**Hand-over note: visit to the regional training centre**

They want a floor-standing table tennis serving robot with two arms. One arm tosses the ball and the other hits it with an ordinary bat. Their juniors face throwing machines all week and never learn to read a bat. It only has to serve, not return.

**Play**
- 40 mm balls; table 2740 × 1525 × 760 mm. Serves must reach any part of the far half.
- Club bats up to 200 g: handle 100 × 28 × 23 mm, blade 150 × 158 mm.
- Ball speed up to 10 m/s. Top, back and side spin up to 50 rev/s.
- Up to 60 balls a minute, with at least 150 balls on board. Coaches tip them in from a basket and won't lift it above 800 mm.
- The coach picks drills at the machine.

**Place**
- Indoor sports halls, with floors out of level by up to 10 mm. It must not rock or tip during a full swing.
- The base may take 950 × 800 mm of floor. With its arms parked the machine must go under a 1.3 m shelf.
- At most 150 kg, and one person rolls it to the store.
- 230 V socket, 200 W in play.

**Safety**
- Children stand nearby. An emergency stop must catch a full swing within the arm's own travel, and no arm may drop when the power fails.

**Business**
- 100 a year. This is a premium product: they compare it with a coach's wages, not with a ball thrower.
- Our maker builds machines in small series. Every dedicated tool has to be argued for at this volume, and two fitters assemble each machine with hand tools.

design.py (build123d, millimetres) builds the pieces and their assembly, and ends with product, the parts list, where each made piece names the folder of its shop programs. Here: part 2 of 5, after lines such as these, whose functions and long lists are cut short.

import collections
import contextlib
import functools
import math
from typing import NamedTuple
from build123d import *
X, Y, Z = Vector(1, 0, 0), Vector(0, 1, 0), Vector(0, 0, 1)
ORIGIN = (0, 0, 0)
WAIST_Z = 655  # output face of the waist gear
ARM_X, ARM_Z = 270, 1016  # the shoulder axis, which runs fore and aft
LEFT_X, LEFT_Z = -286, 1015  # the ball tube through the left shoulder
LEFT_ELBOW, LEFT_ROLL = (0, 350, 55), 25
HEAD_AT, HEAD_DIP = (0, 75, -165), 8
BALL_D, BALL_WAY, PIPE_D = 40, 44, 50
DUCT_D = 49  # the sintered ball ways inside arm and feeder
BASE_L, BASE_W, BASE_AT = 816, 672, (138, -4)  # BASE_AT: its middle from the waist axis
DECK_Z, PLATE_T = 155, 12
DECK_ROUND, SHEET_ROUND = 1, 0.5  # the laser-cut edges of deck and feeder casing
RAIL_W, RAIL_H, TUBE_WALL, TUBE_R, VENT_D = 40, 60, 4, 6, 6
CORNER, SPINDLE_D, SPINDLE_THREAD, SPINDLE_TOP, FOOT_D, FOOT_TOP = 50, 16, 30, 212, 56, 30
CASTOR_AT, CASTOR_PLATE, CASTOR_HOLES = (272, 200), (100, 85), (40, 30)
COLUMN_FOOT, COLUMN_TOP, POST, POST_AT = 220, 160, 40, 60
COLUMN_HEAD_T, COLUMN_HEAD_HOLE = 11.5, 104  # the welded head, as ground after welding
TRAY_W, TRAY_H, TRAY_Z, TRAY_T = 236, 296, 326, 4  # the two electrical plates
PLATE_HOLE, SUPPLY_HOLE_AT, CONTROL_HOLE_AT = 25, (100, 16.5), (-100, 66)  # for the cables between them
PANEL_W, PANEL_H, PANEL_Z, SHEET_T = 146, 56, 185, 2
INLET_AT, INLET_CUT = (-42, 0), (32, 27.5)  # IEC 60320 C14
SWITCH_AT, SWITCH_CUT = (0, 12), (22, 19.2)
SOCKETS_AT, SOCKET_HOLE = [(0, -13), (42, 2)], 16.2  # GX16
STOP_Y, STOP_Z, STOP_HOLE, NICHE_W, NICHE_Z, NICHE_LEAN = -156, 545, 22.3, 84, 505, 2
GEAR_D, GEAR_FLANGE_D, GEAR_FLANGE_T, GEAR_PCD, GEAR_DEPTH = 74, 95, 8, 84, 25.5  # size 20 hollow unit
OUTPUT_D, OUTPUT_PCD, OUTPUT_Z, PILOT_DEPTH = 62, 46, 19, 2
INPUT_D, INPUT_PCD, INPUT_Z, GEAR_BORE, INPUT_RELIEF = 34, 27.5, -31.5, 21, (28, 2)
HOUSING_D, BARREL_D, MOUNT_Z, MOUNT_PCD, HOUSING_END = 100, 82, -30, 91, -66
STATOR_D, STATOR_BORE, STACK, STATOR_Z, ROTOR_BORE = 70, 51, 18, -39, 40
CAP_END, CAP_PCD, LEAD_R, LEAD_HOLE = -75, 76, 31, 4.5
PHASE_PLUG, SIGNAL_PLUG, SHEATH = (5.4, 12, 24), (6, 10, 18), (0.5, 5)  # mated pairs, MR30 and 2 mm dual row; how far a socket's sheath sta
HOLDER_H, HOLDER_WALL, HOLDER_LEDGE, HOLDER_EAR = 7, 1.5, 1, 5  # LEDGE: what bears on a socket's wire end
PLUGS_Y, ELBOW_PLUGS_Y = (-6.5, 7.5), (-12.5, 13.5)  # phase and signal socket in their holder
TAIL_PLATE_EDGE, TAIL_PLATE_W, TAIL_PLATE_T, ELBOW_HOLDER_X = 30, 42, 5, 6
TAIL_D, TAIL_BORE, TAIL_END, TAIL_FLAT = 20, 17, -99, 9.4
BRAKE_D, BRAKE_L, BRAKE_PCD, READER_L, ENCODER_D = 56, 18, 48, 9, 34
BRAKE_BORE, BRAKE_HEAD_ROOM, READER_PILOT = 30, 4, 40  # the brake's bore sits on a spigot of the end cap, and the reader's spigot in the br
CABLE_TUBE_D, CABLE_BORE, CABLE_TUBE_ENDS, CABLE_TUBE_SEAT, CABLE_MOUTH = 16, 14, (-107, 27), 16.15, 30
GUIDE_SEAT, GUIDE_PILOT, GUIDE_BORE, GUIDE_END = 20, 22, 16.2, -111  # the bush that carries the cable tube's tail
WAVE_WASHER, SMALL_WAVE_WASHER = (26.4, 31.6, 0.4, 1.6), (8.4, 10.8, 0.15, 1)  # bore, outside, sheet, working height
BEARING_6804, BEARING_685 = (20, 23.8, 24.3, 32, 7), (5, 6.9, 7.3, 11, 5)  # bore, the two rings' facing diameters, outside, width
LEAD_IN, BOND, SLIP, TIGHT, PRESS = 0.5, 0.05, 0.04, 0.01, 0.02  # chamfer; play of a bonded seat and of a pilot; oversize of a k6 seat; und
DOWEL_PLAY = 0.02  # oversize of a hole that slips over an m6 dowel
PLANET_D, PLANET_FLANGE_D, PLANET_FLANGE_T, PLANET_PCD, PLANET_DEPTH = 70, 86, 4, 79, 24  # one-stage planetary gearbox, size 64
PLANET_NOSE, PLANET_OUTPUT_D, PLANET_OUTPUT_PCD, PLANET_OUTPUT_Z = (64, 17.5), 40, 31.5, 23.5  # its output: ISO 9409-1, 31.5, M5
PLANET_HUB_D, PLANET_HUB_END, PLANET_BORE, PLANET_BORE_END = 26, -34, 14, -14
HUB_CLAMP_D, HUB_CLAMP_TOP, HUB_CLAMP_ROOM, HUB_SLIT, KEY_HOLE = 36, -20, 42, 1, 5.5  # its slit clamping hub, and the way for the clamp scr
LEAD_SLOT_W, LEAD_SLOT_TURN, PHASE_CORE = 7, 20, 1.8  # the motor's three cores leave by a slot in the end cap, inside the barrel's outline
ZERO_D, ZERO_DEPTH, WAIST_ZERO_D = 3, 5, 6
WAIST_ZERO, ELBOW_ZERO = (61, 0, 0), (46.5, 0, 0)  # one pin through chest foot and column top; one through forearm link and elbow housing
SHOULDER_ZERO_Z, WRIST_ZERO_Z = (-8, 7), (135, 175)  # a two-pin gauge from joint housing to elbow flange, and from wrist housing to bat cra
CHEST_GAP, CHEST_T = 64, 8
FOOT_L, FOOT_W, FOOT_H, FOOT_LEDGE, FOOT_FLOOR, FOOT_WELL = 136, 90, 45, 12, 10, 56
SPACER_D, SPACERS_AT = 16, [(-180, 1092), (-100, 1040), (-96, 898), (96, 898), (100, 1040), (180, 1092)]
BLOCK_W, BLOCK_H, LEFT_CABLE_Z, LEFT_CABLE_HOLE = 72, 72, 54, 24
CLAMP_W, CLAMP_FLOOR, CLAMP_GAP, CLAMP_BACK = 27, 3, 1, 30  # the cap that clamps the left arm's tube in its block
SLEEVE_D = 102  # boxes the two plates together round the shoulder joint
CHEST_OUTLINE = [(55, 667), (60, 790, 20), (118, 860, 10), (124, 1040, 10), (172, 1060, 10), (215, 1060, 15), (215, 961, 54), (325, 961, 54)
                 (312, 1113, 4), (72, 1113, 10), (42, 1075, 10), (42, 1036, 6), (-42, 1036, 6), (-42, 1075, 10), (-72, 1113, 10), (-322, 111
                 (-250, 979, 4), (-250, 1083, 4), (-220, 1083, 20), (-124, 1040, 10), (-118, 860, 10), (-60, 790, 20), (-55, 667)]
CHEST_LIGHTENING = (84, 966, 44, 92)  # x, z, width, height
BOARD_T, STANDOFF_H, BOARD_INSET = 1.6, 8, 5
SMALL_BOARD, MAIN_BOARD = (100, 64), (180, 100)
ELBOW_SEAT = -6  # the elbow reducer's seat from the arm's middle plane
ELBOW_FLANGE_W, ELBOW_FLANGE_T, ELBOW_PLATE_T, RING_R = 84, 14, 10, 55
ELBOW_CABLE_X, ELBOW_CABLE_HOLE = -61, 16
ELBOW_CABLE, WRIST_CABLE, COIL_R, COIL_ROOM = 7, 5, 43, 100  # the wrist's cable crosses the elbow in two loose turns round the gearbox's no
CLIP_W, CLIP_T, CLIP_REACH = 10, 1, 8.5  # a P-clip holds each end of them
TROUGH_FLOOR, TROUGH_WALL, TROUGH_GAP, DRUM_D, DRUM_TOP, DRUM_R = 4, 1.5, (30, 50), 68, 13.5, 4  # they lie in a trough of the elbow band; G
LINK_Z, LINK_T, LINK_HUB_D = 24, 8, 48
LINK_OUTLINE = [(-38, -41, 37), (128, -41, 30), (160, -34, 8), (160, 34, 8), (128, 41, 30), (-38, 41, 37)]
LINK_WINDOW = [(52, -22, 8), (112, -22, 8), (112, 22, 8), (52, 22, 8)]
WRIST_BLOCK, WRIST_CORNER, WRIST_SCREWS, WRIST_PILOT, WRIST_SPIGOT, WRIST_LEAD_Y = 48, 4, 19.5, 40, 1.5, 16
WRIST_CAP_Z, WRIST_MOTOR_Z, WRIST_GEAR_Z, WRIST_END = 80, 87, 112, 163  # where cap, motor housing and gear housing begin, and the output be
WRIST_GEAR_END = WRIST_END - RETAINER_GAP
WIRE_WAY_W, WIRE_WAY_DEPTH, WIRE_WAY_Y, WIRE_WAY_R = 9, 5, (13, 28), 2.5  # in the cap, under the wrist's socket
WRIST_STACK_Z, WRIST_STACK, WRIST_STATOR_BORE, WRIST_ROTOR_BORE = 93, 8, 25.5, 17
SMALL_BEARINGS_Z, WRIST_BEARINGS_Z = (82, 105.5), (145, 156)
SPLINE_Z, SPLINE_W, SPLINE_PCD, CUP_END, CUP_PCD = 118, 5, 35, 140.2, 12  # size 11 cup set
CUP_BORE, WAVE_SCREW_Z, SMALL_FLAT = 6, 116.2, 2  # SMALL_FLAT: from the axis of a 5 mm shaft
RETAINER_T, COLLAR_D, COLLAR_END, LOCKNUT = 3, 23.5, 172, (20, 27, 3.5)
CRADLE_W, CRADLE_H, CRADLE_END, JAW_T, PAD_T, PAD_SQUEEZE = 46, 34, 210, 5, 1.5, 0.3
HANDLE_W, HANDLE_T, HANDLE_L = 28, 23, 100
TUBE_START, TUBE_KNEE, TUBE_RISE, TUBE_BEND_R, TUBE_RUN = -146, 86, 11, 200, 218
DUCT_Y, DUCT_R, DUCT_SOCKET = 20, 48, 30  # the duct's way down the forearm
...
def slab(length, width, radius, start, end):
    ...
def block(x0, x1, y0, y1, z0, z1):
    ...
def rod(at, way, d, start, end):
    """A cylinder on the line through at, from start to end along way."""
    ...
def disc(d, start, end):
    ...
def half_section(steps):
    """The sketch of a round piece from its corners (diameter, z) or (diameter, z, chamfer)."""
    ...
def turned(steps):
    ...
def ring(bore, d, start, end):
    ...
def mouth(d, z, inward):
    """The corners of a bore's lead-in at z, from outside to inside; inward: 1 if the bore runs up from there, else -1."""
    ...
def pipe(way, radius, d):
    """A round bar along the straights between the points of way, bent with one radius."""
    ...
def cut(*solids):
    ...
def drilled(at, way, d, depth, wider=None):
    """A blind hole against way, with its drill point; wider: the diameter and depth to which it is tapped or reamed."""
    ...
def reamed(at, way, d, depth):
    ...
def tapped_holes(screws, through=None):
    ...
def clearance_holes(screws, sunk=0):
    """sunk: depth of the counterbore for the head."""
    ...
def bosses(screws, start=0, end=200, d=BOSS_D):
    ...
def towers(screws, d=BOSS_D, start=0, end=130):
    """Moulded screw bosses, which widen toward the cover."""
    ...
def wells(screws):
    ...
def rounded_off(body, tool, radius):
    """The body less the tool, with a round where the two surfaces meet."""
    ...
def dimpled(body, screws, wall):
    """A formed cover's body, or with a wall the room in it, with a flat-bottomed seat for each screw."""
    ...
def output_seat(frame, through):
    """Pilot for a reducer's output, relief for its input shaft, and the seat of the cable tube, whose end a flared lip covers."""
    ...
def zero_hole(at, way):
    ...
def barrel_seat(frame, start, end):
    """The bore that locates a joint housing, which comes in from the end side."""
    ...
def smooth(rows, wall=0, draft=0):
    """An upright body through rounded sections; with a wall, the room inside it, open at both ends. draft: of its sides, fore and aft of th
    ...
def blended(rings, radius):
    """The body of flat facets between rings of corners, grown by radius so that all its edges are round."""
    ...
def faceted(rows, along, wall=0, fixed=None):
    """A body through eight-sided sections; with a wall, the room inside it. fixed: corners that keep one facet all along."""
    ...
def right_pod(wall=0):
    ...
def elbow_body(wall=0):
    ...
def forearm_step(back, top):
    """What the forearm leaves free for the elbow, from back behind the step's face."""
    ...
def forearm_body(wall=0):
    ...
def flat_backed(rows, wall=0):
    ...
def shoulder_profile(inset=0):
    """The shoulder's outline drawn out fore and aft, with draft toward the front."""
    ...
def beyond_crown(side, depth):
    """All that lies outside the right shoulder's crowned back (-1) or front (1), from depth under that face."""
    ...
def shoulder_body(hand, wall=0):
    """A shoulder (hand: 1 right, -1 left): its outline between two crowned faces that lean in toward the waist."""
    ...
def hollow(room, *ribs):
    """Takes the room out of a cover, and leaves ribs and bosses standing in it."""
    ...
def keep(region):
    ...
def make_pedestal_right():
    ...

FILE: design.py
def make_pedestal_left():
    with BuildPart() as flank:
        add(make_pedestal_right())
        mirror(about=Plane.YZ, mode=Mode.REPLACE)
    return flank.part


def dome_body(wall=0):
    """With the niche of the stop button, which runs out at the top."""
    floor = STOP_Y - (STOP_Z - NICHE_Z + wall) * math.tan(math.radians(NICHE_LEAN)) + wall
    with BuildPart() as niche:
        with BuildSketch(Plane((0, floor - 50, NICHE_Z - wall))):
            RectangleRounded(NICHE_W + 2 * wall, 100, 8 + wall)
        extrude(amount=DOME[-1][0] - NICHE_Z, taper=-NICHE_LEAN)
    body = (flat_backed(DOME, wall) - block(-200, 200, -200, 200, DOME[-1][0] - wall, WAIST_Z)).solid()
    return rounded_off(body.fillet(FORM_R + WALL - wall, body.edges().group_by(Axis.Z)[-1]), niche.part, FORM_R + WALL - wall)


def make_pedestal_dome():
    top = DOME[-1][0]
    with BuildPart() as dome:
        add(dome_body())
        hollow(dome_body(WALL))
        cut(rod(STOP.position, Y, STOP_HOLE, -2, WALL + 2), disc(DOME_HOLE, top - 9, top + 1))
        clearance_holes(DOME_SCREWS)
    return dome.part


def make_waist_ring():
    low, high = WAIST_RING[0][0], WAIST_RING[1][0]
    with BuildPart() as collar:
        add(smooth(WAIST_RING))
        fillet(collar.edges().group_by(Axis.Z)[-1], 3)
        cut(disc(166, low, high))
        clearance_holes(DOME_SCREWS, 10)
    return collar.part


# ---------------------------------------------------------------- torso covers
def spine_body(side, wall=0):
    return dimpled(smooth(SPINE, wall, FORM_DRAFT), one_side(SPINE_SCREWS, side), wall)


def shoulder_ways():
    way = Solid.extrude(Face(outline(SHOULDER, Plane.XZ.offset(140)).outer_wire().offset_2d(SHOULDER_PLAY)), Y * 280)
    return [way, way.mirror(Plane.YZ)]


def spine_half(side):
    with BuildPart() as spine:
        add(spine_body(side))
        hollow(spine_body(side, WALL))
        cut(*shoulder_ways())
        keep(block(-200, 200, side * SEAM, side * 200, 600, 1100) - block(45, 200, -200, 200, 1000, 1100) - block(-45, -200, -200, 200, 1000, 1100))
        clearance_holes(one_side(SPINE_SCREWS, side))
        if side < 0:
            with BuildSketch(Plane.YZ), Locations(SPINE_SLOT_AT):
                SlotOverall(*SPINE_SLOT)
            extrude(amount=200, both=True, mode=Mode.SUBTRACT)
    return spine.part


def make_spine_back():
    return spine_half(-1)


def make_spine_front():
    return spine_half(1)


def make_spine_roof():
    """It is glued on the edge of the spine's back, and lies on the front's."""
    _, _, back, front, _ = SPINE[-1]
    with BuildPart() as roof:
        with BuildSketch(Plane((0, (front - back) / 2, ROOF_Z - WALL))):
            RectangleRounded(ROOF_W, back + front, 4)
        extrude(amount=WALL)
    return roof.part


def lid_region(hand, side):
    """All behind the seam of a shoulder's lid."""
    region = beyond_crown(-1, LID_DEPTH + side * SEAM)
    return region if hand > 0 else region.mirror(Plane.YZ)


def shoulder_openings(hand, side):
    """The arm sits in the tip, and the chest plates pass the inner wall."""
    pod = [Pos(ARM_X, y, ARM_Z) * right_pod(-0.6) for y in {0, -20 * (side > 0)}] if hand > 0 else [Pos(LEFT_X, 0, LEFT_Z) * prism(LEFT_POD_ROOM, Plane.XZ, -200, 200)]
    return [*pod, block(0, hand * 92, -50 if side < 0 else -150, 50, 805, SPINE[-1][0] - 1)]


def shoulder_half(hand, side):
    """The shell (side 1), which slides on from the front, or the lid at its back (-1)."""
    screws = SHOULDER_SCREWS[hand, side]
    with BuildPart() as half:
        add(shoulder_body(hand))
        hollow(shoulder_body(hand, WALL), *towers(screws))
        if side > 0:
            fore = block(0, 400, 0, 130, 700, 1200) - shoulder_profile(SHOULDER_STEP)
            cut(lid_region(hand, side), fore if hand > 0 else fore.mirror(Plane.YZ))
        else:
            keep(lid_region(hand, side) + towers(screws, BOSS_D + 1, -1))
        cut(*shoulder_openings(hand, side), wells(screws))
        clearance_holes(screws)
    return half.part


def make_right_shoulder_lid():
    return shoulder_half(1, -1)


def make_right_shoulder_shell():
    return shoulder_half(1, 1)


def make_left_shoulder_lid():
    return shoulder_half(-1, -1)


def make_left_shoulder_shell():
    return shoulder_half(-1, 1)


# ---------------------------------------------------------------- right arm covers
def inner_pod_region(gap):
    """The white cover's share: the inner side, a tongue in the front wall up to the shoulder gear, and one in the rear wall that takes the conduit and shuts the harness's slot."""
    rear, front, (x, z) = RIGHT_POD[0][0], RIGHT_POD[-1][0], CONDUIT_AT
    reach, slot, tip = INLET_BOSS / 2 + 1 + gap, HARNESS_SLOT / 2 + gap, RING_AT[0] - HARNESS_HOLE / 4
    tongue = [(-99, z - reach), (x + reach, z - reach, reach - 1), (x + reach, RING_AT[1] - slot), (tip, RING_AT[1] - slot), (tip, RING_AT[1] + slot), (-99, RING_AT[1] + slot)]
    return (block(-200, RIGHT_POD_SEAM + gap, -200, 200, -99, 99) + block(-99, gap - 64, CHEST_FACE + 12 - gap, 99, -99, 99) + block(-99, -10, front - 8 - gap, 99, -40 - gap, 40 + gap)
            + prism(tongue, Plane.XZ, -rear - CONDUIT_SEAT - 5 - gap, 1 - rear))


def right_pod_shell(ribs):
    with BuildPart() as shell:
        add(right_pod())
        hollow(right_pod(WALL), *ribs)
        cut(block(-120, RING_R - 11, -CHEST_FACE - 11, CHEST_FACE + 8, 36, 99), rod(ORIGIN, Y, GEAR_D + 2, 70, 99), block(-22, 0, 70, 99, -40 - SEAM, 40 + SEAM))
        cut(POD_REAR * disc(HARNESS_HOLE, -9, 1))
    return shell.part


def make_right_pod_cover():
    ring_screws = RING_SCREWS.moved(POD_REAR)
    with BuildPart() as cover:
        add(right_pod_shell([*bosses(POD_SCREWS, d=14), *bosses(ring_screws, -13, 0, 9)]))
        cut(inner_pod_region(SEAM))
        clearance_holes(POD_SCREWS, 9)
        tapped_holes(ring_screws)
    return cover.part


def make_right_pod_inner_cover():
    inlet = (CONDUIT_AT[0], RIGHT_POD[0][0], CONDUIT_AT[1])
    with BuildPart() as cover:
        add(right_pod_shell([*[boss for screws in POD_INNER_SCREWS.values() for boss in bosses(screws)], rod(inlet, Y, INLET_BOSS, 0, CONDUIT_SEAT + 4)]))
        keep(inner_pod_region(-SEAM))
        cut(rod(inlet, Y, CONDUIT_D + 0.2, -1, CONDUIT_SEAT), rod(inlet, Y, CONDUIT_D - 1, 0, CONDUIT_SEAT + 8))
        for screws in POD_INNER_SCREWS.values():
            add(bosses(screws, 0, 13, BOSS_D - 1))
            clearance_holes(screws, 90)
    return cover.part


def make_pod_ring():
    with BuildPart() as collar:
        revolve(half_section([(HARNESS_HOLE, 0), (RING_D, 0, 1), (RING_D - 4, RING_L, 2), (RING_BORE, RING_L, LEAD_IN), (RING_BORE, RING_SCREWS.grip), (HARNESS_HOLE, RING_SCREWS.grip)]))
        cut(rod(Z * (RING_L - POD_CAP_DEPTH / 2), -Y, 4, 0, RING_D))  # for the cap's set screw
        clearance_holes(RING_SCREWS)
    return collar.part


def make_pod_cap():
    spigot, end = RING_BORE - 0.2, RING_L - POD_CAP_DEPTH
    with BuildPart() as cap:
        revolve(half_section([(CONDUIT_D, end), (spigot, end, 1), (spigot, RING_L), (POD_CAP_D, RING_L), (POD_CAP_D, RING_L + 8, 2), (CONDUIT_D, RING_L + 8, 1)]))
    return cap.part


def elbow_shell(screws, start, end, *ribs):
    with BuildPart() as shell:
        add(elbow_body())
        hollow(elbow_body(WALL), *bosses(screws, d=10), *ribs)
        keep(block(-99, 99, -99, 99, start, end) + bosses(screws, -1, 25, 12))
        cut(block(-99, ELBOW_ROOT + ELBOW_FLANGE_T + 0.5, -ELBOW_FLANGE_W / 2 - 1, ELBOW_FLANGE_W / 2 + 1, ELBOW_PLATE_Z - ELBOW_PLATE_T - 6, 20))
        clearance_holes(screws, 120)
    return shell.part


def make_elbow_cap():
    with BuildPart() as cap:
        add(elbow_shell(ELBOW_CAP_SCREWS, -200, ELBOW_SEAM - SEAM, *[boss for screws in ELBOW_SIDE_SCREWS.values() for boss in bosses(screws, d=10)]))
        for screws in ELBOW_SIDE_SCREWS.values():
            clearance_holes(screws, 5)
        cut([Rot(0, 0, turn) * block(45, 70, -20, 20, z, z + 4) for turn in (0, -90) for z in range(-78, -40, 8)])  # air slots for the motor
    return cap.part


def coil_trough(wall=0):
    """The room of the wrist cable's coil, round a drum over the gearbox's nose; with a wall, the trough's body."""
    outside, drum, floor, top = COIL_ROOM / 2 + wall, DRUM_D / 2 - wall, TROUGH_FLOOR - wall, DRUM_TOP - wall
    brim = [(outside, ELBOW[-1][0] - 1), (DRUM_D / 2, LINK_Z)] if wall else [(outside, LINK_Z)]
    return Solid.revolve(outline([(0, top), (drum, top, DRUM_R - wall), (drum, floor), (outside, floor), *brim, (0, LINK_Z)], Plane.XZ), 360, Axis.Z)


def make_elbow_band():
    """Its trough keeps the wrist's cable off the gearbox's screw heads and nose; the cable comes up through the floor at its fixed clip."""
    clip, edge = Pos(0, 0, ELBOW_SEAT) * GEAR_CLIP_AT, PLANET_FLANGE_D / 2
    inlet = [(edge, 0), (COIL_ROOM / 2 + WALL, 0), (COIL_ROOM / 2 + WALL, TROUGH_FLOOR + 2), (edge, TROUGH_FLOOR + 2)]
    with BuildPart() as band:
        add(elbow_shell(ELBOW_BAND_SCREWS, ELBOW_SEAM + SEAM, 20))
        cut(disc(COIL_ROOM - WALL, 0, LINK_Z))
        add(coil_trough(TROUGH_WALL))
        cut(coil_trough(), disc(PLANET_OUTPUT_D + 2, 0, LINK_Z), rod(ELBOW_ZERO, Z, ZERO_D + 1, 0, LINK_Z))
        cut(Rot(0, 0, COIL_START - TROUGH_GAP[0]) * Solid.revolve(outline(inlet, Plane.XZ), sum(TROUGH_GAP), Axis.Z), clip * block(-4.5, CLIP_REACH + 5, -CLIP_W / 2 - 1, CLIP_W / 2 + 1, 0, 8))
    return band.part


def forearm_inner_region(gap):
    return block(0, 250, -99, 99, -99, FOREARM_SEAM + gap) + (forearm_step(5, FOREARM_STEP[1] - SEAM + gap) & block(0, 250, -46 - gap, 46 + gap, -50, 99))


def make_forearm_cover():
    tip = FOREARM[-1][0]
    with BuildPart() as cover:
        add(forearm_body())
        hollow(forearm_body(WALL), *bosses(FOREARM_SCREWS, -30, 0, 9), *[boss for screws in FOREARM_SIDE_SCREWS.values() for boss in bosses(screws)])
        cut(forearm_inner_region(SEAM), prism([(-19, -30), (19, -30), (19, 19, 18), (-19, 19, 18)], Plane.YZ, tip - 5, tip + 1))
        tapped_holes(FOREARM_SCREWS)
        for screws in FOREARM_SIDE_SCREWS.values():
            clearance_holes(screws, 9)
    return cover.part


def make_forearm_inner_cover():
    with BuildPart() as cover:
        add(forearm_body())
        hollow(forearm_body(WALL), *bosses(FOREARM_INNER_SCREWS, d=10))
        keep(forearm_inner_region(-SEAM) + bosses(FOREARM_INNER_SCREWS, -1, 50, 12))
        for side, screws in FOREARM_SIDE_SCREWS.items():
            add([block(x - 4, x + 4, y, y - side * 10, -50, z + 5) & forearm_body(WALL / 2) for x, y, z in screws.at])
            tapped_holes(screws)
        clearance_holes(FOREARM_INNER_SCREWS, 80)
        cut([rod((z, x, 0), Z, 7, -50, -25) for x, _, z in JAW_SCREWS.at])  # a key reaches the bat clamp through these
    return cover.part


# ---------------------------------------------------------------- left arm covers
def left_pod_shell(screws):
    with BuildPart() as shell:
        add(faceted(LEFT_POD, "y"))
        hollow(faceted(LEFT_POD, "y", WALL), *bosses(screws, d=14))
        cut(block(-BLOCK_W / 2 - 0.6, 60, -CHEST_FACE - 8, CHEST_FACE + 8, 56, 120), rod(ORIGIN, Y, 58, -140, -110), block(-27, 27, 140, 170, -18, 70))
        clearance_holes(screws, 40)
    return shell.part


def belly_region(gap):
    return block(-60, 60, -200, 200, -99, LEFT_POD_SEAM + gap) + block(20, 60, -CHEST_FACE - 9 - gap, CHEST_FACE + 9 + gap, -50, 56 + gap - SEAM)


def make_left_pod_cover():
    with BuildPart() as cover:
        add(left_pod_shell(LEFT_POD_SCREWS))
        cut(belly_region(SEAM))
        rear, top = LEFT_POD[0][0], FITTING_D / 2
        cut([Rot(0, tick, 0) * Pos(0, rear, top) * Rot(35, 0, 0) * block(-0.3, 0.3, -3, 9 if tick else 13, 0, 3) for tick in AIM_TICKS])
    return cover.part


def make_left_pod_belly():
    with BuildPart() as cover:
        add(left_pod_shell(BELLY_SCREWS))
        keep(belly_region(-SEAM))
        cut(bosses(AIM_SCREWS, AIM_SCREWS.grip, BLOCK_W, 6))  # a key reaches the aim's clamp screws through these
    return cover.part


def arm_top_region(gap):
    return Pos(0, gap, -gap) * prism([*LEFT_ARM_SEAM, (LEFT_ARM_SEAM[0][0], LEFT_ARM_SEAM[-1][1])], Plane.YZ, -60, 60)


def left_arm_half(side):
    with BuildPart() as half:
        add(faceted(LEFT_ARM, "y"))
        hollow(faceted(LEFT_ARM, "y", WALL), *bosses(ARM_SIDE_SCREWS[side], d=11), *[block(side * 21, side * 50, y - 5, y + 5, z - 13, z + 1) for _, y, z in ARM_TOP_SCREWS[side].at])
        keep(block(side * SEAM, side * 60, 100, 500, -50, 150))
        cut(arm_top_region(SEAM), block(-27, 27, 140, 160, -14, 70), LEFT_DROP * block(-28, 28, DUCT_Y - 30, DUCT_Y + 50, -90, -35))
        clearance_holes(ARM_SIDE_SCREWS[side], 40)
        tapped_holes(ARM_TOP_SCREWS[side])
    return half.part


def make_left_arm_inner_cover():
    return left_arm_half(1)


def make_left_arm_outer_cover():
    return left_arm_half(-1)


def make_left_arm_top_cover():
    with BuildPart() as cover:
        add(faceted(LEFT_ARM, "y"))
        hollow(faceted(LEFT_ARM, "y", WALL), *bosses(ARM_TOP_SCREWS[-1], d=11), *bosses(ARM_TOP_SCREWS[1], d=11))
        keep(arm_top_region(-SEAM))
        for screws in ARM_TOP_SCREWS.values():
            add(bosses(screws, 0, 1, 9))
            clearance_holes(screws, 60)
    return cover.part


def left_forearm_half(side):
    with BuildPart() as half:
        add(faceted(LEFT_FOREARM, "z"))
        hollow(faceted(LEFT_FOREARM, "z", WALL), *bosses(LEFT_FOREARM_SCREWS[side], d=11))
        keep(block(side * SEAM, side * 60, -50, 150, -250, 0))
        cut(*[Pos(x, 0) * LEFT_DROP.inverse() * faceted(LEFT_ARM, "y", -0.5) for x in {0, 5 * (side < 0)}])
        cut(HEAD_DROP * faceted(HEAD, "y", -0.5), HEAD_DROP * block(-50, 50, HEAD[0][0] + 4, 50, -60, -30))
        clearance_holes(LEFT_FOREARM_SCREWS[side], 40)
    return half.part


def make_left_forearm_inner_cover():
    return left_forearm_half(1)


def make_left_forearm_outer_cover():
    return left_forearm_half(-1)

def head_half(side):
    with BuildPart() as half:
        add(faceted(HEAD, "y"))
        if side > 0:
            add(rod(WHEEL_AT, Z, TOSS_MOTOR_D + 9, 45, TOSS_MOTOR_Z + TOSS_MOTOR_L - 4))  # collar round the motor
        hollow(faceted(HEAD, "y", WALL), *bosses(HEAD_SCREWS[side], d=10))
        keep(block(-99, 99, -99, 150, side * SEAM, side * 99))
        cut(block(-29, 29, -50, 0, -31, 99), rod(ORIGIN, Y, PIPE_D + 2, 90, 110), rod(WHEEL_AT, Z, TOSS_MOTOR_D + 1, 30, 99))
        clearance_holes(HEAD_SCREWS[side], 60)
    return half.part


def make_head_hood():
    return head_half(1)


def make_head_pan():
    return head_half(-1)


def make_spout():
    with BuildPart() as spout:
        add(pipe(SPOUT_WAY, SPOUT_R, PIPE_D))
        add(Pos(0, EJECTOR_L, 0) * FORWARD * slab(74, EJECTOR_H, 5, 0, SPOUT_SCREWS.grip))
        cut(pipe(SPOUT_WAY, SPOUT_R, BALL_WAY))
        clearance_holes(SPOUT_SCREWS)
    return spout.part


def make_spout_lip():
    with BuildPart() as lip:
        add(ring(BALL_WAY, PIPE_D, 0, 2 * LIP_L))
        split(bisect_by=Plane(Z * LIP_L, z_dir=Z.rotate(Axis.Y, -LIP_MITRE)), keep=Keep.BOTTOM)
    return lip.part


# ---------------------------------------------------------------- feeder covers
def feeder_side_corners(half, low, high):
    """The centres of a side cover's round corners."""
    half, low, high = half - SIDE_R, low + SIDE_R, high - SIDE_R
    top = half - (high - CASING_KNEE) * (CASING_L - CASING_TOP_L) / 2 / (CASING_H - CASING_KNEE)
    return [(-half, low), (half, low), (half, CASING_KNEE), (top, high), (-top, high), (-half, CASING_KNEE)]


def feeder_side_body(wall=0):
    """z runs from the rim to the flat face, y upward."""
    flared = SIDE_RIM[0] + 1, SIDE_RIM[1] - 1, SIDE_RIM[2] + 1
    return blended([[(x, y, z) for x, y in feeder_side_corners(*size)] for z, size in ((-20, flared), (-3, SIDE_RIM), (SIDE_DEPTH - SIDE_R, SIDE_FACE))], SIDE_R - wall)


def make_feeder_side():
    with BuildPart() as cover:
        add(feeder_side_body())
        hollow(feeder_side_body(SIDE_T))
        split(bisect_by=Plane.XY)
    return cover.part


def bowl_body(wall=0):
    """Part of a sphere, with a flat bottom."""
    with BuildPart() as body:
        with Locations((0, 0, BOWL_CENTRE)):
            Sphere(BOWL_D / 2 - wall)
        keep(disc(2 * BOWL_D, wall, BOWL_H + wall))
    return body.part


def make_bowl():
    with BuildPart() as bowl:
        add(bowl_body())
        cut(bowl_body(BOWL_T), disc(WELL_D, -1, 9))
        clearance_holes(BOWL_SCREWS.moved(Pos(0, 0, -CASING_H)))
    return bowl.part


# ---------------------------------------------------------------- base and column
SPINDLES_AT = corners((BASE_L - CORNER) / 2, (BASE_W - CORNER) / 2)
DECK_UNDER, POST_ENDS = DECK_Z - PLATE_T, (DECK_Z + PLATE_T, COLUMN_Z - PLATE_T - COLUMN_HEAD_T)


def make_deck():
    inward = BASE.inverse()
    with BuildPart() as deck:
        with BuildSketch(Plane.XY.offset(DECK_UNDER)):
            RectangleRounded(BASE_L, BASE_W, 3)
            with Locations(SPINDLES_AT):
                Circle(SPINDLE_D / 2 + 0.75, mode=Mode.SUBTRACT)
        extrude(amount=PLATE_T)
        rims = deck.edges().group_by(Axis.Z)
        fillet([*rims[0], *rims[-1]], DECK_ROUND)
        for screws in (COLUMN_SCREWS, SHELL_FOOT_SCREWS):
            tapped_holes(screws.moved(inward), PLATE_T)
        clearance_holes(CASING_SCREWS.moved(inward * FEEDER))
        tapped_holes(standoff_studs(SMALL_BOARD).moved(inward * FEEDER * FEEDER_BOARD_AT))
        cut([inward * rod(at, Z, 8 - PRESS, -PLATE_T, 0) for at in COLUMN_DOWELS])
    return deck.part


def box_tube(width, height, plane, start, end):
    with BuildPart() as tube:
        with BuildSketch(plane.offset(start)):
            RectangleRounded(width, height, TUBE_R)
            RectangleRounded(width - 2 * TUBE_WALL, height - 2 * TUBE_WALL, TUBE_R - TUBE_WALL, mode=Mode.SUBTRACT)
        extrude(amount=end - start)
    return tube.part


def base_rail(side):
    half = side / 2 - CORNER
    with BuildPart() as rail:
        add(box_tube(RAIL_W, RAIL_H, Plane.YZ, -half, half))
        cut([rod((end * (half - 30), 0, -RAIL_H / 2), Z, VENT_D, 0, TUBE_WALL) for end in SIDES])  # vents for welding and stoving
    return rail.part


def make_long_rail():
    return base_rail(BASE_L)


def make_short_rail():
    return base_rail(BASE_W)


def make_corner_post():
    with BuildPart() as post:
        Box(CORNER, CORNER, RAIL_H, align=(Align.CENTER, Align.CENTER, Align.MIN))
        cut(disc(SPINDLE_D, 0, RAIL_H), drilled(Z * RAIL_H, Z, SPINDLE_D + 1.5, RAIL_H - SPINDLE_THREAD - 0.5))
    return post.part


def make_castor_pad():
    with BuildPart() as pad:
        add(slab(*CASTOR_PLATE, 8, 0, PLATE_T))
        tapped_holes(CASTOR_SCREWS, PLATE_T)
    return pad.part


def make_column_foot():
    with BuildPart() as foot:
        add(slab(COLUMN_FOOT, COLUMN_FOOT, 20, DECK_Z, POST_ENDS[0]))
        clearance_holes(COLUMN_SCREWS)
        tapped_holes(EARTH_SCREW, PLATE_T)
        cut([rod(at, Z, 8, 0, PLATE_T) for at in COLUMN_DOWELS])
    return foot.part


def make_column_post():
    """Drawn as a rear post; it is tapped on both flanks, so that one piece serves all four corners."""
    with BuildPart() as post:
        add(box_tube(POST, POST, Plane.XY, *POST_ENDS))
        for screws in (TRAY_SCREWS.moved(SUPPLY), SHELL_SCREWS[-1], *FLANK_SCREWS.values()):
            heights = sorted({round(Vector(at).Z) for at in screws.at})
            tapped_holes(screws._replace(at=[screws.way * POST / 2 + Z * z for z in heights]), TUBE_WALL)
    return post.part


def make_column_head():
    with BuildPart() as head:
        add(slab(COLUMN_TOP, COLUMN_TOP, TUBE_R, POST_ENDS[1], COLUMN_Z - PLATE_T))
        cut(disc(COLUMN_HEAD_HOLE, POST_ENDS[1], COLUMN_Z), [rod(at, Z, 8 - PRESS, -COLUMN_HEAD_T, 0) for at in TOP_DOWELS])
        tapped_holes(TOP_SCREWS, COLUMN_HEAD_T)
    return head.part


def make_column_top():
    """It takes the waist joint on the bench, and is then bolted to the welded column from above."""
    with BuildPart() as top:
        add(slab(COLUMN_TOP, COLUMN_TOP, TUBE_R, COLUMN_Z - PLATE_T, COLUMN_Z))
        barrel_seat(Pos(), COLUMN_Z - PLATE_T, COLUMN_Z)
        for screws in (MOUNT_SCREWS["waist"].moved(MODULES["waist"]), TOP_SCREWS):
            clearance_holes(screws)
        tapped_holes(pillar_studs(DOME_SCREWS, "dome"), PLATE_T)
        cut([rod(at, Z, 8, 0, PLATE_T) for at in TOP_DOWELS], rod(WAIST_ZERO, Z, WAIST_ZERO_D, 0, COLUMN_Z))
    return top.part


def make_supply_plate():
    with BuildPart() as plate:
        add(slab(TRAY_W, TRAY_H, 6, -TRAY_T, 0))
        cut(rod(SUPPLY_HOLE_AT, Z, PLATE_HOLE, -TRAY_T, 0))
        for screws in (TRAY_SCREWS, DRIVE_SUPPLY_SCREWS.moved(DRIVE_SUPPLY_AT), LOGIC_SUPPLY_SCREWS.moved(LOGIC_SUPPLY_AT)):
            clearance_holes(screws)
        for screws in (FILTER_SCREWS.moved(FILTER_AT), DIN_SCREWS.moved(DIN_AT)):
            tapped_holes(screws, TRAY_T)
    return plate.part


def make_control_plate():
    with BuildPart() as plate:
        add(slab(TRAY_W, TRAY_H, 6, -TRAY_T, 0))
        cut(rod(CONTROL_HOLE_AT, Z, PLATE_HOLE, -TRAY_T, 0))
        clearance_holes(TRAY_SCREWS)
        for screws in (standoff_studs(MAIN_BOARD).moved(MAIN_BOARD_AT), standoff_studs(SMALL_BOARD).moved(WAIST_BOARD_AT), RESISTOR_SCREWS.moved(RESISTOR_AT),
                       pillar_studs(SHELL_TOE_SCREW, "front").moved(CONTROL.inverse())):
            tapped_holes(screws, TRAY_T)
    return plate.part


def make_connector_panel():
    with BuildPart() as panel:
        with BuildSketch():
            RectangleRounded(PANEL_W, PANEL_H, 4)
            for at, size in ((INLET_AT, INLET_CUT), (SWITCH_AT, SWITCH_CUT)):
                with Locations(at):
                    Rectangle(*size, mode=Mode.SUBTRACT)
            with Locations(SOCKETS_AT):
                Circle(SOCKET_HOLE / 2, mode=Mode.SUBTRACT)
        extrude(amount=SHEET_T)
        clearance_holes(PANEL_SCREWS)
        clearance_holes(PANEL_EARTH_SCREW._replace(at=[PANEL_LUG.position]))
    return panel.part


def bare_board(size):
    with BuildPart() as board:
        with BuildSketch():
            RectangleRounded(*size, 3)
            with Locations([at[:2] for at in board_screws(size).at]):
                Circle(1.6, mode=Mode.SUBTRACT)
        extrude(amount=BOARD_T)
    return board.part


def make_controller_board():
    return bare_board(MAIN_BOARD)


def make_servo_board():
    return bare_board(SMALL_BOARD)


def make_ball_board():
    return bare_board(SMALL_BOARD)


# ---------------------------------------------------------------- joint module
def motor_housing(gear_d, gear_screws):
    barrel, seat, step = BARREL_D - SLIP, STATOR_D + BOND, STATOR_D - 3
    with BuildPart() as housing:
        revolve(half_section([(gear_d, 0, LEAD_IN), (HOUSING_D, 0, 1), (HOUSING_D, MOUNT_Z, LEAD_IN), (barrel, MOUNT_Z), (barrel, HOUSING_END, LEAD_IN),
                              (seat, HOUSING_END, LEAD_IN), (seat, STATOR_Z), (step, STATOR_Z), (step, -GEAR_DEPTH - 1), (gear_d, -GEAR_DEPTH - 1)]))
        for screws in (gear_screws, MOUNT_SCREWS["elbow"], CAP_SCREWS):
            tapped_holes(screws)
    return housing.part


def make_joint_housing():
    with BuildPart() as housing:
        add(motor_housing(GEAR_D, GEAR_SCREWS))
        cut(zero_hole((HOUSING_D / 2, 0, SHOULDER_ZERO_Z[0]), X))
    return housing.part


def make_elbow_housing():
    with BuildPart() as housing:
        add(motor_housing(PLANET_D, PLANET_SCREWS))
        cut(zero_hole(ELBOW_ZERO, Z), bosses(HUB_SCREW, d=KEY_HOLE))
    return housing.part


def end_cap(brake_screws):
    outside, top, rim, spigot = BEARING_6804[3], HOUSING_END + PILOT_DEPTH, BARREL_D - 0.4, BRAKE_BORE - SLIP
    with BuildPart() as cap:
        revolve(half_section([(outside, top, LEAD_IN), (STATOR_D, top, LEAD_IN), (STATOR_D, HOUSING_END), (rim, HOUSING_END), (rim, CAP_END, LEAD_IN),
                              (spigot, CAP_END), (spigot, CAP_END - PILOT_DEPTH, LEAD_IN), (outside - 6, CAP_END - PILOT_DEPTH), (outside - 6, TAIL_FLOOR), (outside, TAIL_FLOOR)]))
        clearance_holes(CAP_SCREWS)
        tapped_holes(brake_screws, top - CAP_END)
    return cap.part


def make_joint_end_cap():
    with BuildPart() as cap:
        add(end_cap(BRAKE_SCREWS))
        cut(rod((-LEAD_R, PLUGS_Y[0], 0), Z, LEAD_HOLE, CAP_END, 0))
    return cap.part


def make_elbow_end_cap():
    with BuildPart() as cap:
        add(end_cap(ELBOW_BRAKE_SCREWS))
        with BuildSketch(Plane(LEAD_SLOT_AT).offset(CAP_END)):
            SlotCenterPoint((BARREL_D / 2, 0), (LEAD_R, 0), LEAD_SLOT_W)
        extrude(amount=HOUSING_END + PILOT_DEPTH - CAP_END, mode=Mode.SUBTRACT)
    return cap.part


ROTOR_HUB_ENDS = STATOR_Z - STACK - 2, STATOR_Z + 2


def rotor_shaft(nose, bore):
    """nose: its corners toward the gear. Behind them lie the seats of magnet ring, bearing and brake."""
    hub, seat, tail = ROTOR_BORE - BOND, TAIL_D + TIGHT, TAIL_D - SLIP
    (hub_end, hub_top), shoulder = ROTOR_HUB_ENDS, TAIL_BEARING_Z + BEARING_6804[4]
    with BuildPart() as shaft:
        revolve(half_section([*nose, (ROTOR_BORE + 4, hub_top), (hub, hub_top), (hub, hub_end, LEAD_IN), (TAIL_D + 1.4, hub_end), (TAIL_D + 1.4, shoulder), (seat, shoulder),
                              (seat, TAIL_BEARING_Z), (tail, TAIL_BEARING_Z - LEAD_IN), (tail, TAIL_END, LEAD_IN), (bore, TAIL_END)]))
        cut(block(TAIL_FLAT, TAIL_D, -TAIL_D, TAIL_D, TAIL_END, CAP_END))  # the flat that drives the brake
    return shaft.part


def make_rotor_shaft():
    top = INPUT_Z + 1.5
    with BuildPart() as shaft:
        add(rotor_shaft([(TAIL_BORE, INPUT_Z), (INPUT_D, INPUT_Z), (INPUT_D, top, LEAD_IN), (ROTOR_BORE + 4, top, LEAD_IN)], TAIL_BORE))
        clearance_holes(INPUT_SCREWS, INPUT_Z - INPUT_SCREWS.grip - ROTOR_HUB_ENDS[0])
    return shaft.part


def make_elbow_rotor_shaft():
    nose, tip = PLANET_BORE - TIGHT, PLANET_BORE_END - 1
    with BuildPart() as shaft:
        add(rotor_shaft([(0, tip), (nose, tip, LEAD_IN), (nose, PLANET_HUB_END), (ROTOR_BORE + 4, PLANET_HUB_END, LEAD_IN)], 0))
    return shaft.part


def make_cable_tube():
    with BuildPart() as tube:
        add(ring(CABLE_BORE, CABLE_TUBE_D, *CABLE_TUBE_ENDS))
    return tube.part


def make_tube_guide():
    """A bush in the tail plate, which it centres in the reader. The cable tube's tail turns in it, and its flared lip keeps the cables off the tube's edge."""
    nose, floor, pilot, neck = READER_END + PILOT_DEPTH, CABLE_TUBE_ENDS[0] - 0.5, GUIDE_PILOT - SLIP, GUIDE_SEAT + 0.08
    with BuildPart() as guide:
        revolve(half_section([(GUIDE_BORE, nose, 1), (pilot, nose, LEAD_IN), (pilot, READER_END), (neck, READER_END), (neck, GUIDE_END, LEAD_IN),
                              (CABLE_BORE, GUIDE_END, 2), (CABLE_BORE, floor), (GUIDE_BORE, floor)]))
    return guide.part


def make_tail_plate():
    """It shields the reader and carries the sockets: on its edge at waist and shoulder, where they stand clear behind the chest plate, and on its face at the elbow."""
    with BuildPart() as plate:
        with BuildSketch(Plane.XY.offset(MODULE_END)):
            Circle(BRAKE_D / 2 + 1)
            with Locations((-TAIL_PLATE_EDGE / 2, 0)):
                RectangleRounded(TAIL_PLATE_EDGE, TAIL_PLATE_W, 1)
            Circle(GUIDE_SEAT / 2, mode=Mode.SUBTRACT)
        extrude(amount=TAIL_PLATE_T)
        cut(turned([(0, READER_END), *mouth(GUIDE_SEAT, READER_END, -1), (0, READER_END - LEAD_IN)]))
        clearance_holes(READER_SCREWS)
        tapped_holes(HOLDER_SCREWS.moved(HOLDER_AT))
        tapped_holes(ELBOW_HOLDER_SCREWS.moved(ELBOW_HOLDER_AT), TAIL_PLATE_T)
    return plate.part


def sockets_in(places):
    """Size and place of the phase and the signal socket, which lie on their sheaths."""
    return [(size, Pos(size[0] / 2 + SHEATH[0], y)) for size, y in zip((PHASE_PLUG, SIGNAL_PLUG), places)]


def joint_sockets(name):
    return sockets_in(ELBOW_PLUGS_Y if name == "elbow" else PLUGS_Y)


def plug_saddle(screws, places):
    """It catches each socket's sheath at both ends, and leaves its wire end open."""
    reach, (rim, sheath) = screws.at[1][1], SHEATH
    side, top = reach - HOLDER_EAR / 2, SIGNAL_PLUG[0] + 2 * rim + HOLDER_WALL
    half = [(side + HOLDER_EAR, 0), (side + HOLDER_EAR, screws.grip), (side, screws.grip), (side, top, 2.5)]
    with BuildPart() as holder:
        add(prism([(x, y, *r) for y, x, *r in half] + [(x, -y, *r) for y, x, *r in half[::-1]], Plane.XY, -HOLDER_WALL, HOLDER_H))
        for (width, length, _), at in sockets_in(places):
            for grow, start, end in ((rim - HOLDER_LEDGE, -HOLDER_WALL, 0), (rim, 0, sheath), (0, sheath, HOLDER_H)):
                cut(Pos(0, at.position.Y) * slab(2 * (width + rim + grow), length + 2 * grow + 0.2, 1, start, end))
        clearance_holes(screws)
    return holder.part


def make_plug_holder():
    return plug_saddle(HOLDER_SCREWS, PLUGS_Y)


def make_elbow_plug_holder():
    return plug_saddle(ELBOW_HOLDER_SCREWS, ELBOW_PLUGS_Y)


def make_wrist_plug_holder():
    """It holds the socket by the rim of its sheath, over the wire way in the wrist's cap."""
    screws, (rim, sheath), (width, length, _) = WRIST_HOLDER_SCREWS, SHEATH, SIGNAL_PLUG
    reach = screws.at[1][1]
    with BuildPart() as holder:
        add([slab(6, 2 * reach + 6, 2.9, 0, screws.grip), slab(9.6, 2 * reach - 6, 2, 0, HOLDER_H)])
        cut(slab(width + 2 * rim + 0.2, length + 2 * rim + 0.2, 1, 0, sheath), slab(width + 0.2, length + 0.2, 1, 0, HOLDER_H))
        clearance_holes(screws)
    return holder.part


# ---------------------------------------------------------------- chest
def make_chest_foot():
    with BuildPart() as foot:
        add(FOOT_SEAT * block(-FOOT_L / 2, FOOT_L / 2, -FOOT_W / 2, FOOT_W / 2, -PILOT_DEPTH, FOOT_LEDGE))
        add(FOOT_SEAT * block(-FOOT_L / 2, FOOT_L / 2, -CHEST_GAP / 2, CHEST_GAP / 2, FOOT_LEDGE, FOOT_H))
        cut(FOOT_SEAT * disc(FOOT_WELL, FOOT_FLOOR, FOOT_H), FOOT_SEAT * rod(WAIST_ZERO, Z, WAIST_ZERO_D, -PILOT_DEPTH, FOOT_H))
        output_seat(FOOT_SEAT, FOOT_H)
        clearance_holes(OUTPUT_SCREWS.moved(FOOT_SEAT))
        for side in SIDES:
            tapped_holes(FOOT_SCREWS[side])
            cut(reamed(FOOT_DOWELS[side], Y * side, 6 - PRESS, 9))
    return foot.part


def make_chest_plate():
    """Drawn as the front plate; the rear one is the same piece."""
    left, right = Pos(LEFT_X, 0, LEFT_Z), Pos(ARM_X, 0, ARM_Z)
    x, z, *size = CHEST_LIGHTENING
    with BuildPart() as plate:
        extrude(outline(CHEST_OUTLINE, Plane.XZ.offset(-CHEST_FACE)), CHEST_T)
        with BuildSketch(Plane.XZ.offset(-CHEST_FACE)):
            with Locations((-x, z), (x, z)):
                RectangleRounded(*size, 12)
            with Locations((LEFT_X, LEFT_Z)):
                Circle(PIPE_D / 2 + 1)
            with Locations((LEFT_X, LEFT_Z + LEFT_CABLE_Z)):
                Circle(LEFT_CABLE_HOLE / 2)
        extrude(amount=CHEST_T, mode=Mode.SUBTRACT)
        barrel_seat(right * FORWARD, CHEST_GAP / 2, CHEST_FACE)
        for screws in (FOOT_SCREWS[1], SPACER_SCREWS[1], BLOCK_SCREWS[1].moved(left), MOUNT_SCREWS["shoulder"].moved(TORSO.inverse() * MODULES["shoulder"])):
            clearance_holes(screws)
        for screws in (*[pillar_studs(SPINE_SCREWS[1, name], name) for name in ("breast", "belly")], SHOULDER_SCREWS[-1, 1], SHOULDER_SCREWS[1, 1],
                       *[standoff_studs(SMALL_BOARD).moved(Pos(0, CHEST_GAP + CHEST_T) * at) for at in CHEST_BOARDS]):
            tapped_holes(screws, CHEST_T)
        tapped_holes(POD_INNER_SCREWS[1].moved(right), CHEST_T)
        tapped_holes(POD_SCREWS.moved(right))
        cut(rod(FOOT_DOWELS[1], Y, 6, 0, CHEST_T))
    return plate.part


def make_chest_spacer():
    end = CHEST_GAP / 2
    with BuildPart() as spacer:
        revolve(half_section([(0, -end), (SPACER_D, -end, LEAD_IN), (SPACER_D, end, LEAD_IN), (0, end)]))
        for side in SIDES:
            tapped_holes(SPACER_SCREWS[side]._replace(way=Z * side, at=[(0, 0, side * end)]))
    return spacer.part


def make_shoulder_sleeve():
    """It slides over the shoulder joint's barrel; the joint's screws draw both chest plates onto it."""
    front = MOUNT_Z - CHEST_T
    with BuildPart() as sleeve:
        revolve(half_section([(d, z, LEAD_IN) for d, z in ((BARREL_D + 0.1, front), (SLEEVE_D, front), (SLEEVE_D, front - CHEST_GAP), (BARREL_D + 0.1, front - CHEST_GAP))]))
        clearance_holes(MOUNT_SCREWS["shoulder"])
    return sleeve.part


def make_arm_block():
    end, bore, notch = CHEST_GAP / 2, PIPE_D + 0.2, CLAMP_W / 2 + 0.5
    with BuildPart() as holder:
        Box(BLOCK_W, CHEST_GAP, BLOCK_H)
        cut(FORWARD * turned([(0, end), *mouth(bore, end, -1), (bore, -end), (0, -end)]), block(CLAMP_FLOOR, BLOCK_W, -notch, notch, -BLOCK_H, BLOCK_H))
        for screws in (*BLOCK_SCREWS.values(), LEFT_POD_SCREWS, BELLY_SCREWS, AIM_SCREWS):
            tapped_holes(screws)
    return holder.part


def make_arm_clamp():
    with BuildPart() as clamp:
        add(block(CLAMP_FLOOR + CLAMP_GAP, CLAMP_BACK, -CLAMP_W / 2, CLAMP_W / 2, -BLOCK_H / 2, BLOCK_H / 2))
        cut(rod(ORIGIN, Y, PIPE_D, -CLAMP_W, CLAMP_W))
        clearance_holes(AIM_SCREWS)
    return clamp.part


# ---------------------------------------------------------------- elbow, forearm and wrist
def make_elbow_flange():
    half, reach = ELBOW_FLANGE_W / 2, -ELBOW_PLATE_Z
    with BuildPart() as flange:
        extrude(outline([(-half, -reach), (half, -reach), (half, reach, 34), (-half, reach, 34)], Plane.YZ.offset(ELBOW_ROOT - PILOT_DEPTH)), PILOT_DEPTH + ELBOW_FLANGE_T)
        output_seat(FLANGE_SEAT, ELBOW_FLANGE_T)
        clearance_holes(OUTPUT_SCREWS.moved(FLANGE_SEAT), 9)
        tapped_holes(ELBOW_PLATE_SCREWS)
        cut(reamed(ELBOW_DOWEL, -Z, 5 - PRESS, 9), zero_hole((ELBOW_ROOT + SHOULDER_ZERO_Z[1], 0, reach), Z))
    return flange.part

def make_elbow_plate():
    under = ELBOW_PLATE_Z - ELBOW_PLATE_T
    half = [(ELBOW_ROOT, 37, 3), (ELBOW_ROOT + 18, RING_R, 6), (RING_R, RING_R, RING_R - 1)]
    with BuildPart() as plate:
        extrude(outline(half + [(x, -y, r) for x, y, r in half[::-1]], Plane.XY.offset(under)), ELBOW_PLATE_T)
        barrel_seat(Pos(), under, ELBOW_PLATE_Z)
        for screws in (ELBOW_PLATE_SCREWS, MOUNT_SCREWS["elbow"].moved(Pos(0, 0, ELBOW_SEAT))):
            clearance_holes(screws)
        for screws in (ELBOW_CAP_SCREWS, ELBOW_BAND_SCREWS):
            tapped_holes(screws, ELBOW_PLATE_T)
        for screws in ELBOW_SIDE_SCREWS.values():
            tapped_holes(screws)
        cut(rod((ELBOW_CABLE_X, 0, under), Z, ELBOW_CABLE_HOLE, 0, ELBOW_PLATE_T), rod(ELBOW_DOWEL, Z, 5, -ELBOW_PLATE_T, 0))
    return plate.part


def make_forearm_link():
    with BuildPart() as link:
        extrude(outline(LINK_OUTLINE, Plane.XY.offset(LINK_Z)), LINK_T)
        extrude(outline(LINK_WINDOW, Plane.XY.offset(LINK_Z)), LINK_T, mode=Mode.SUBTRACT)
        add(disc(LINK_HUB_D, LINK_SEAT.position.Z - PILOT_DEPTH, LINK_Z))
        cut(LINK_SEAT * turned([(0, -PILOT_DEPTH), *mouth(PLANET_OUTPUT_D, -PILOT_DEPTH, 1), (PLANET_OUTPUT_D, 0), (0, 0)]), LINK_SEAT * reamed(PLANET_DOWEL, -Z, 5 - PRESS, 6))
        clearance_holes(PLANET_OUTPUT_SCREWS.moved(LINK_SEAT), 9)
        for screws in (LINK_SCREWS, FOREARM_SCREWS):
            clearance_holes(screws)
        for screws in (FOREARM_INNER_SCREWS, CLIP_SCREW.moved(LINK_CLIP_AT)):
            tapped_holes(screws, LINK_T)
        cut([reamed(at, -Z, 4 - PRESS, 5) for at in LINK_DOWELS], rod(ELBOW_ZERO, Z, ZERO_D, LINK_Z, LINK_Z + LINK_T))
    return link.part


def wrist_block(start, end):
    return slab(WRIST_BLOCK, WRIST_BLOCK, WRIST_CORNER, start, end)


def wrist_spigot(z):
    return turned([(0, z), (WRIST_PILOT - SLIP, z), (WRIST_PILOT - SLIP, z + WRIST_SPIGOT, LEAD_IN), (0, z + WRIST_SPIGOT)])


def make_wrist_cap():
    top, seat = WRIST_MOTOR_Z + WRIST_SPIGOT, BEARING_685[3] - TIGHT
    with BuildPart() as cap:
        add([wrist_block(WRIST_CAP_Z, WRIST_MOTOR_Z), wrist_spigot(WRIST_MOTOR_Z)])
        cut(turned([(0, top), *mouth(seat, top, -1), (seat, SMALL_BEARINGS_Z[0]), (seat - 2, SMALL_BEARINGS_Z[0]), (seat - 2, WRIST_CAP_Z), (0, WRIST_CAP_Z)]))
        cut(rod((0, WRIST_LEAD_Y, 0), Z, LEAD_HOLE, WRIST_CAP_Z, top))
        cut(Pos(0, sum(WIRE_WAY_Y) / 2, WRIST_CAP_Z) * slab(WIRE_WAY_W, WIRE_WAY_Y[1] - WIRE_WAY_Y[0], WIRE_WAY_R, 0, WIRE_WAY_DEPTH))
        clearance_holes(WRIST_MOTOR_SCREWS)
        tapped_holes(WRIST_READER_SCREWS)
        tapped_holes(WRIST_HOLDER_SCREWS.moved(WRIST_HOLDER_AT))
    return cap.part


def make_wrist_motor_housing():
    top, bore, seat = WRIST_GEAR_Z + WRIST_SPIGOT, WRIST_PILOT + BOND, BEARING_685[3]
    stop, floor, shoulder = WRIST_STACK_Z + WRIST_STACK, SMALL_BEARINGS_Z[1] - LEAD_IN, SMALL_BEARINGS_Z[1] + BEARING_685[4] + SMALL_WAVE_WASHER[3]
    with BuildPart() as housing:
        add([wrist_block(WRIST_MOTOR_Z, WRIST_GEAR_Z), wrist_spigot(WRIST_GEAR_Z)])
        cut(turned([(0, WRIST_MOTOR_Z), *mouth(bore, WRIST_MOTOR_Z, 1), (bore, stop), (WRIST_PILOT - 2, stop), (WRIST_PILOT - 2, floor), *mouth(seat, floor, 1),
                    (seat, shoulder), (seat - 2, shoulder), (seat - 2, top), (0, top)]))
        clearance_holes(WRIST_MOTOR_SCREWS)
    return housing.part


def make_wrist_gear_housing():
    seat, floor, from_link = BEARING_6804[3], SPLINE_Z + SPLINE_W, WRIST.inverse() * FORE
    with BuildPart() as housing:
        add(wrist_block(WRIST_GEAR_Z, WRIST_GEAR_END))
        cut(turned([(0, WRIST_GEAR_Z), *mouth(WRIST_PILOT, WRIST_GEAR_Z, 1), (WRIST_PILOT, floor), (seat - 2, floor), (seat - 2, WRIST_BEARINGS_Z[0]),
                    (seat, WRIST_BEARINGS_Z[0]), *mouth(seat, WRIST_GEAR_END, -1)[::-1], (0, WRIST_GEAR_END)]))
        for screws in (WRIST_MOTOR_SCREWS, RETAINER_SCREWS, SPLINE_SCREWS, LINK_SCREWS.moved(from_link)):
            tapped_holes(screws)
        cut([from_link * drilled(at, Z, 3.8, 6, (4 + DOWEL_PLAY, 5.5)) for at in LINK_DOWELS], zero_hole((0, -WRIST_BLOCK / 2, WRIST_ZERO_Z[0]), -Y))
    return housing.part


def make_bearing_retainer():
    with BuildPart() as retainer:
        add(wrist_block(WRIST_END, WRIST_END + RETAINER_T))
        cut(disc(BEARING_6804[3] - 5, WRIST_END, WRIST_END + RETAINER_T))
        clearance_holes(RETAINER_SCREWS)
    return retainer.part


def make_wrist_rotor_shaft():
    bore, width = BEARING_685[0], BEARING_685[4]
    (rear, front), end = SMALL_BEARINGS_Z, SPLINE_Z + SPLINE_W
    seat, nose, neck, hub, magnet = bore + TIGHT / 2, bore - 0.02, bore + 1.6, WRIST_ROTOR_BORE - BOND, WRIST_STACK_Z - 1
    with BuildPart() as shaft:
        revolve(half_section([(0, rear - LEAD_IN), (seat, rear - LEAD_IN, 0.3), (seat, rear + width), (neck, rear + width), (neck, magnet - 2), (WRIST_ROTOR_BORE + 2, magnet - 2),
                              (WRIST_ROTOR_BORE + 2, magnet), (hub, magnet), (hub, magnet + WRIST_STACK + 2, LEAD_IN), (neck, magnet + WRIST_STACK + 2), (neck, front),
                              (seat, front), (seat, front + width), (nose, front + width + LEAD_IN), (nose, end, 0.3), (0, end)]))
        cut(block(SMALL_FLAT, bore, -bore, bore, WRIST_GEAR_Z + 2, end))  # the flat for the wave generator's set screw
    return shaft.part


def make_wrist_shaft():
    bore, first = BEARING_6804[0], WRIST_BEARINGS_Z[0]
    with BuildPart() as shaft:  # M20 x 1 for the locknut
        revolve(half_section([(0, CUP_END - 2), (CUP_BORE - 0.02, CUP_END - 2, 0.3), (CUP_BORE - 0.02, CUP_END), (bore, CUP_END, LEAD_IN), (bore, first - 0.5), (bore - 1.6, first - 0.5),
                              (bore - 1.6, first + 1.5), (bore, first + 1.5), (bore + TIGHT, first + 2), (bore + TIGHT, WRIST_END), (COLLAR_D - SLIP, WRIST_END),
                              (COLLAR_D - SLIP, COLLAR_END, LEAD_IN), (0, COLLAR_END)]))
        tapped_holes(CUP_SCREWS)
        tapped_holes(CRADLE_SCREWS)
    return shaft.part


def bearing_spacer(bore, d):
    with BuildPart() as spacer:
        add(ring(bore, d, WRIST_BEARINGS_Z[0] + BEARING_6804[4], WRIST_BEARINGS_Z[1]))
    return spacer.part


def make_inner_spacer():
    return bearing_spacer(BEARING_6804[0] + 0.1, COLLAR_D)


def make_outer_spacer():
    return bearing_spacer(BEARING_6804[3] - 5, BEARING_6804[3] - 0.1)


def make_bat_cradle():
    with BuildPart() as cradle:
        add(block(-CRADLE_W / 2, CRADLE_W / 2, -CRADLE_H / 2, CRADLE_H / 2, COLLAR_END - PILOT_DEPTH, CRADLE_END))
        cut(block(-CRADLE_W, CRADLE_W, JAW_SCREWS.at[0][1], CRADLE_H, BUTT_Z, CRADLE_END), Pos(0, CRADLE_H - GRIP_Y) * slab(HANDLE_W + 0.4, 2 * CRADLE_H, 4.5, BUTT_Z, CRADLE_END))
        cut(turned([(0, COLLAR_END - PILOT_DEPTH), *mouth(COLLAR_D, COLLAR_END - PILOT_DEPTH, 1), (COLLAR_D, COLLAR_END), (0, COLLAR_END)]))
        clearance_holes(CRADLE_SCREWS, 9)
        tapped_holes(JAW_SCREWS)
        cut(zero_hole((0, CRADLE_H / 2, WRIST_ZERO_Z[1]), Y))
    return cradle.part


def make_bat_jaw():
    with BuildPart() as jaw:
        add(Pos(0, GRIP_Y, (BUTT_Z + CRADLE_END) / 2) * FORWARD * slab(CRADLE_W + 2, CRADLE_END - BUTT_Z - 2, 4, 0, JAW_T))
        clearance_holes(JAW_SCREWS)
    return jaw.part


def make_clamp_pad():
    with BuildPart() as pad:
        add(slab(HANDLE_W - 10, CRADLE_END - BUTT_Z - 4, 2, 0, PAD_T))
    return pad.part


# ---------------------------------------------------------------- left arm and ejector
TUBE_WAY = Y.rotate(Axis.X, TUBE_RISE)
TUBE_END = Y * TUBE_KNEE + TUBE_WAY * TUBE_RUN
DUCT_PIN_AT = TUBE_END - TUBE_WAY * DUCT_SOCKET / 2


def make_arm_tube():
    way = [Y * TUBE_START, Y * TUBE_KNEE, TUBE_END]
    with BuildPart() as tube:
        add(pipe(way, TUBE_BEND_R, PIPE_D))
        cut(pipe(way, TUBE_BEND_R, BALL_WAY))
        cut(rod(Y * FITTING_SCREW_Y, X, FITTING_SCREW + 0.1, -PIPE_D, PIPE_D), rod(DUCT_PIN_AT, -X, DUCT_PIN + 0.1, 0, PIPE_D))
    return tube.part


def fin(at, reach):
    """A rib across the duct that takes a cover screw from either side."""
    with BuildPart() as rib:
        with BuildSketch(Plane.YZ):
            SlotCenterPoint((at[1] + reach[0] / 2, at[2] + reach[1] / 2), at[1:], 10)
        extrude(amount=at[0], both=True)
    return rib.part


def make_ball_duct():
    """Its own frame is rolled with the forearm, so that its bends lie flat in the powder bed."""
    head = LEFT_DROP * HEAD_DROP
    knee = Y * TUBE_KNEE + TUBE_WAY * (LEFT_ELBOW[1] + DUCT_Y - TUBE_KNEE) / TUBE_WAY.Y
    way = [TUBE_END, knee, point(head, (0, DUCT_Y - HEAD_AT[1], 0)), head.position]
    with BuildPart() as duct:
        add(pipe(way, DUCT_R, DUCT_D))
        add([rod(TUBE_END, TUBE_WAY, PIPE_D + 2 * WALL + 0.4, -DUCT_SOCKET, WALL), head * BACKWARD * slab(74, EJECTOR_H, 5, 0, DUCT_SCREWS.grip)])
        add([fin(at, (0, 18)) for at in ARM_SIDE_SCREWS[1].at])
        add([LEFT_DROP * fin(at, reach) for at, reach in zip(LEFT_FOREARM_SCREWS[1].at, ((20, 18), (-22, 0)))])
        cut(pipe(way, DUCT_R, BALL_WAY), rod(TUBE_END, TUBE_WAY, PIPE_D + 0.4, -DUCT_SOCKET - 9, 0))
        add(QUEUE_SENSOR_AT * disc(SENSOR_D + 6, 0, 10))
        cut(QUEUE_SENSOR_AT * disc(SENSOR_D + 0.3, -5, 10), rod(DUCT_PIN_AT, -X, DUCT_PIN + 0.1, 0, PIPE_D))
        clearance_holes(DUCT_SCREWS.moved(head))
        for side in SIDES:
            tapped_holes(ARM_SIDE_SCREWS[side])
            tapped_holes(LEFT_FOREARM_SCREWS[side].moved(LEFT_DROP))
    with BuildPart() as flat:
        add(duct.part, rotation=(0, LEFT_ROLL, 0))
    return flat.part


FLUTE_ENDS = circle(FITTING_D + FLUTE_D - 2 * FLUTE_DEPTH, FLUTES, FITTING_ENDS[1] + FLUTE_L, 180 / FLUTES)
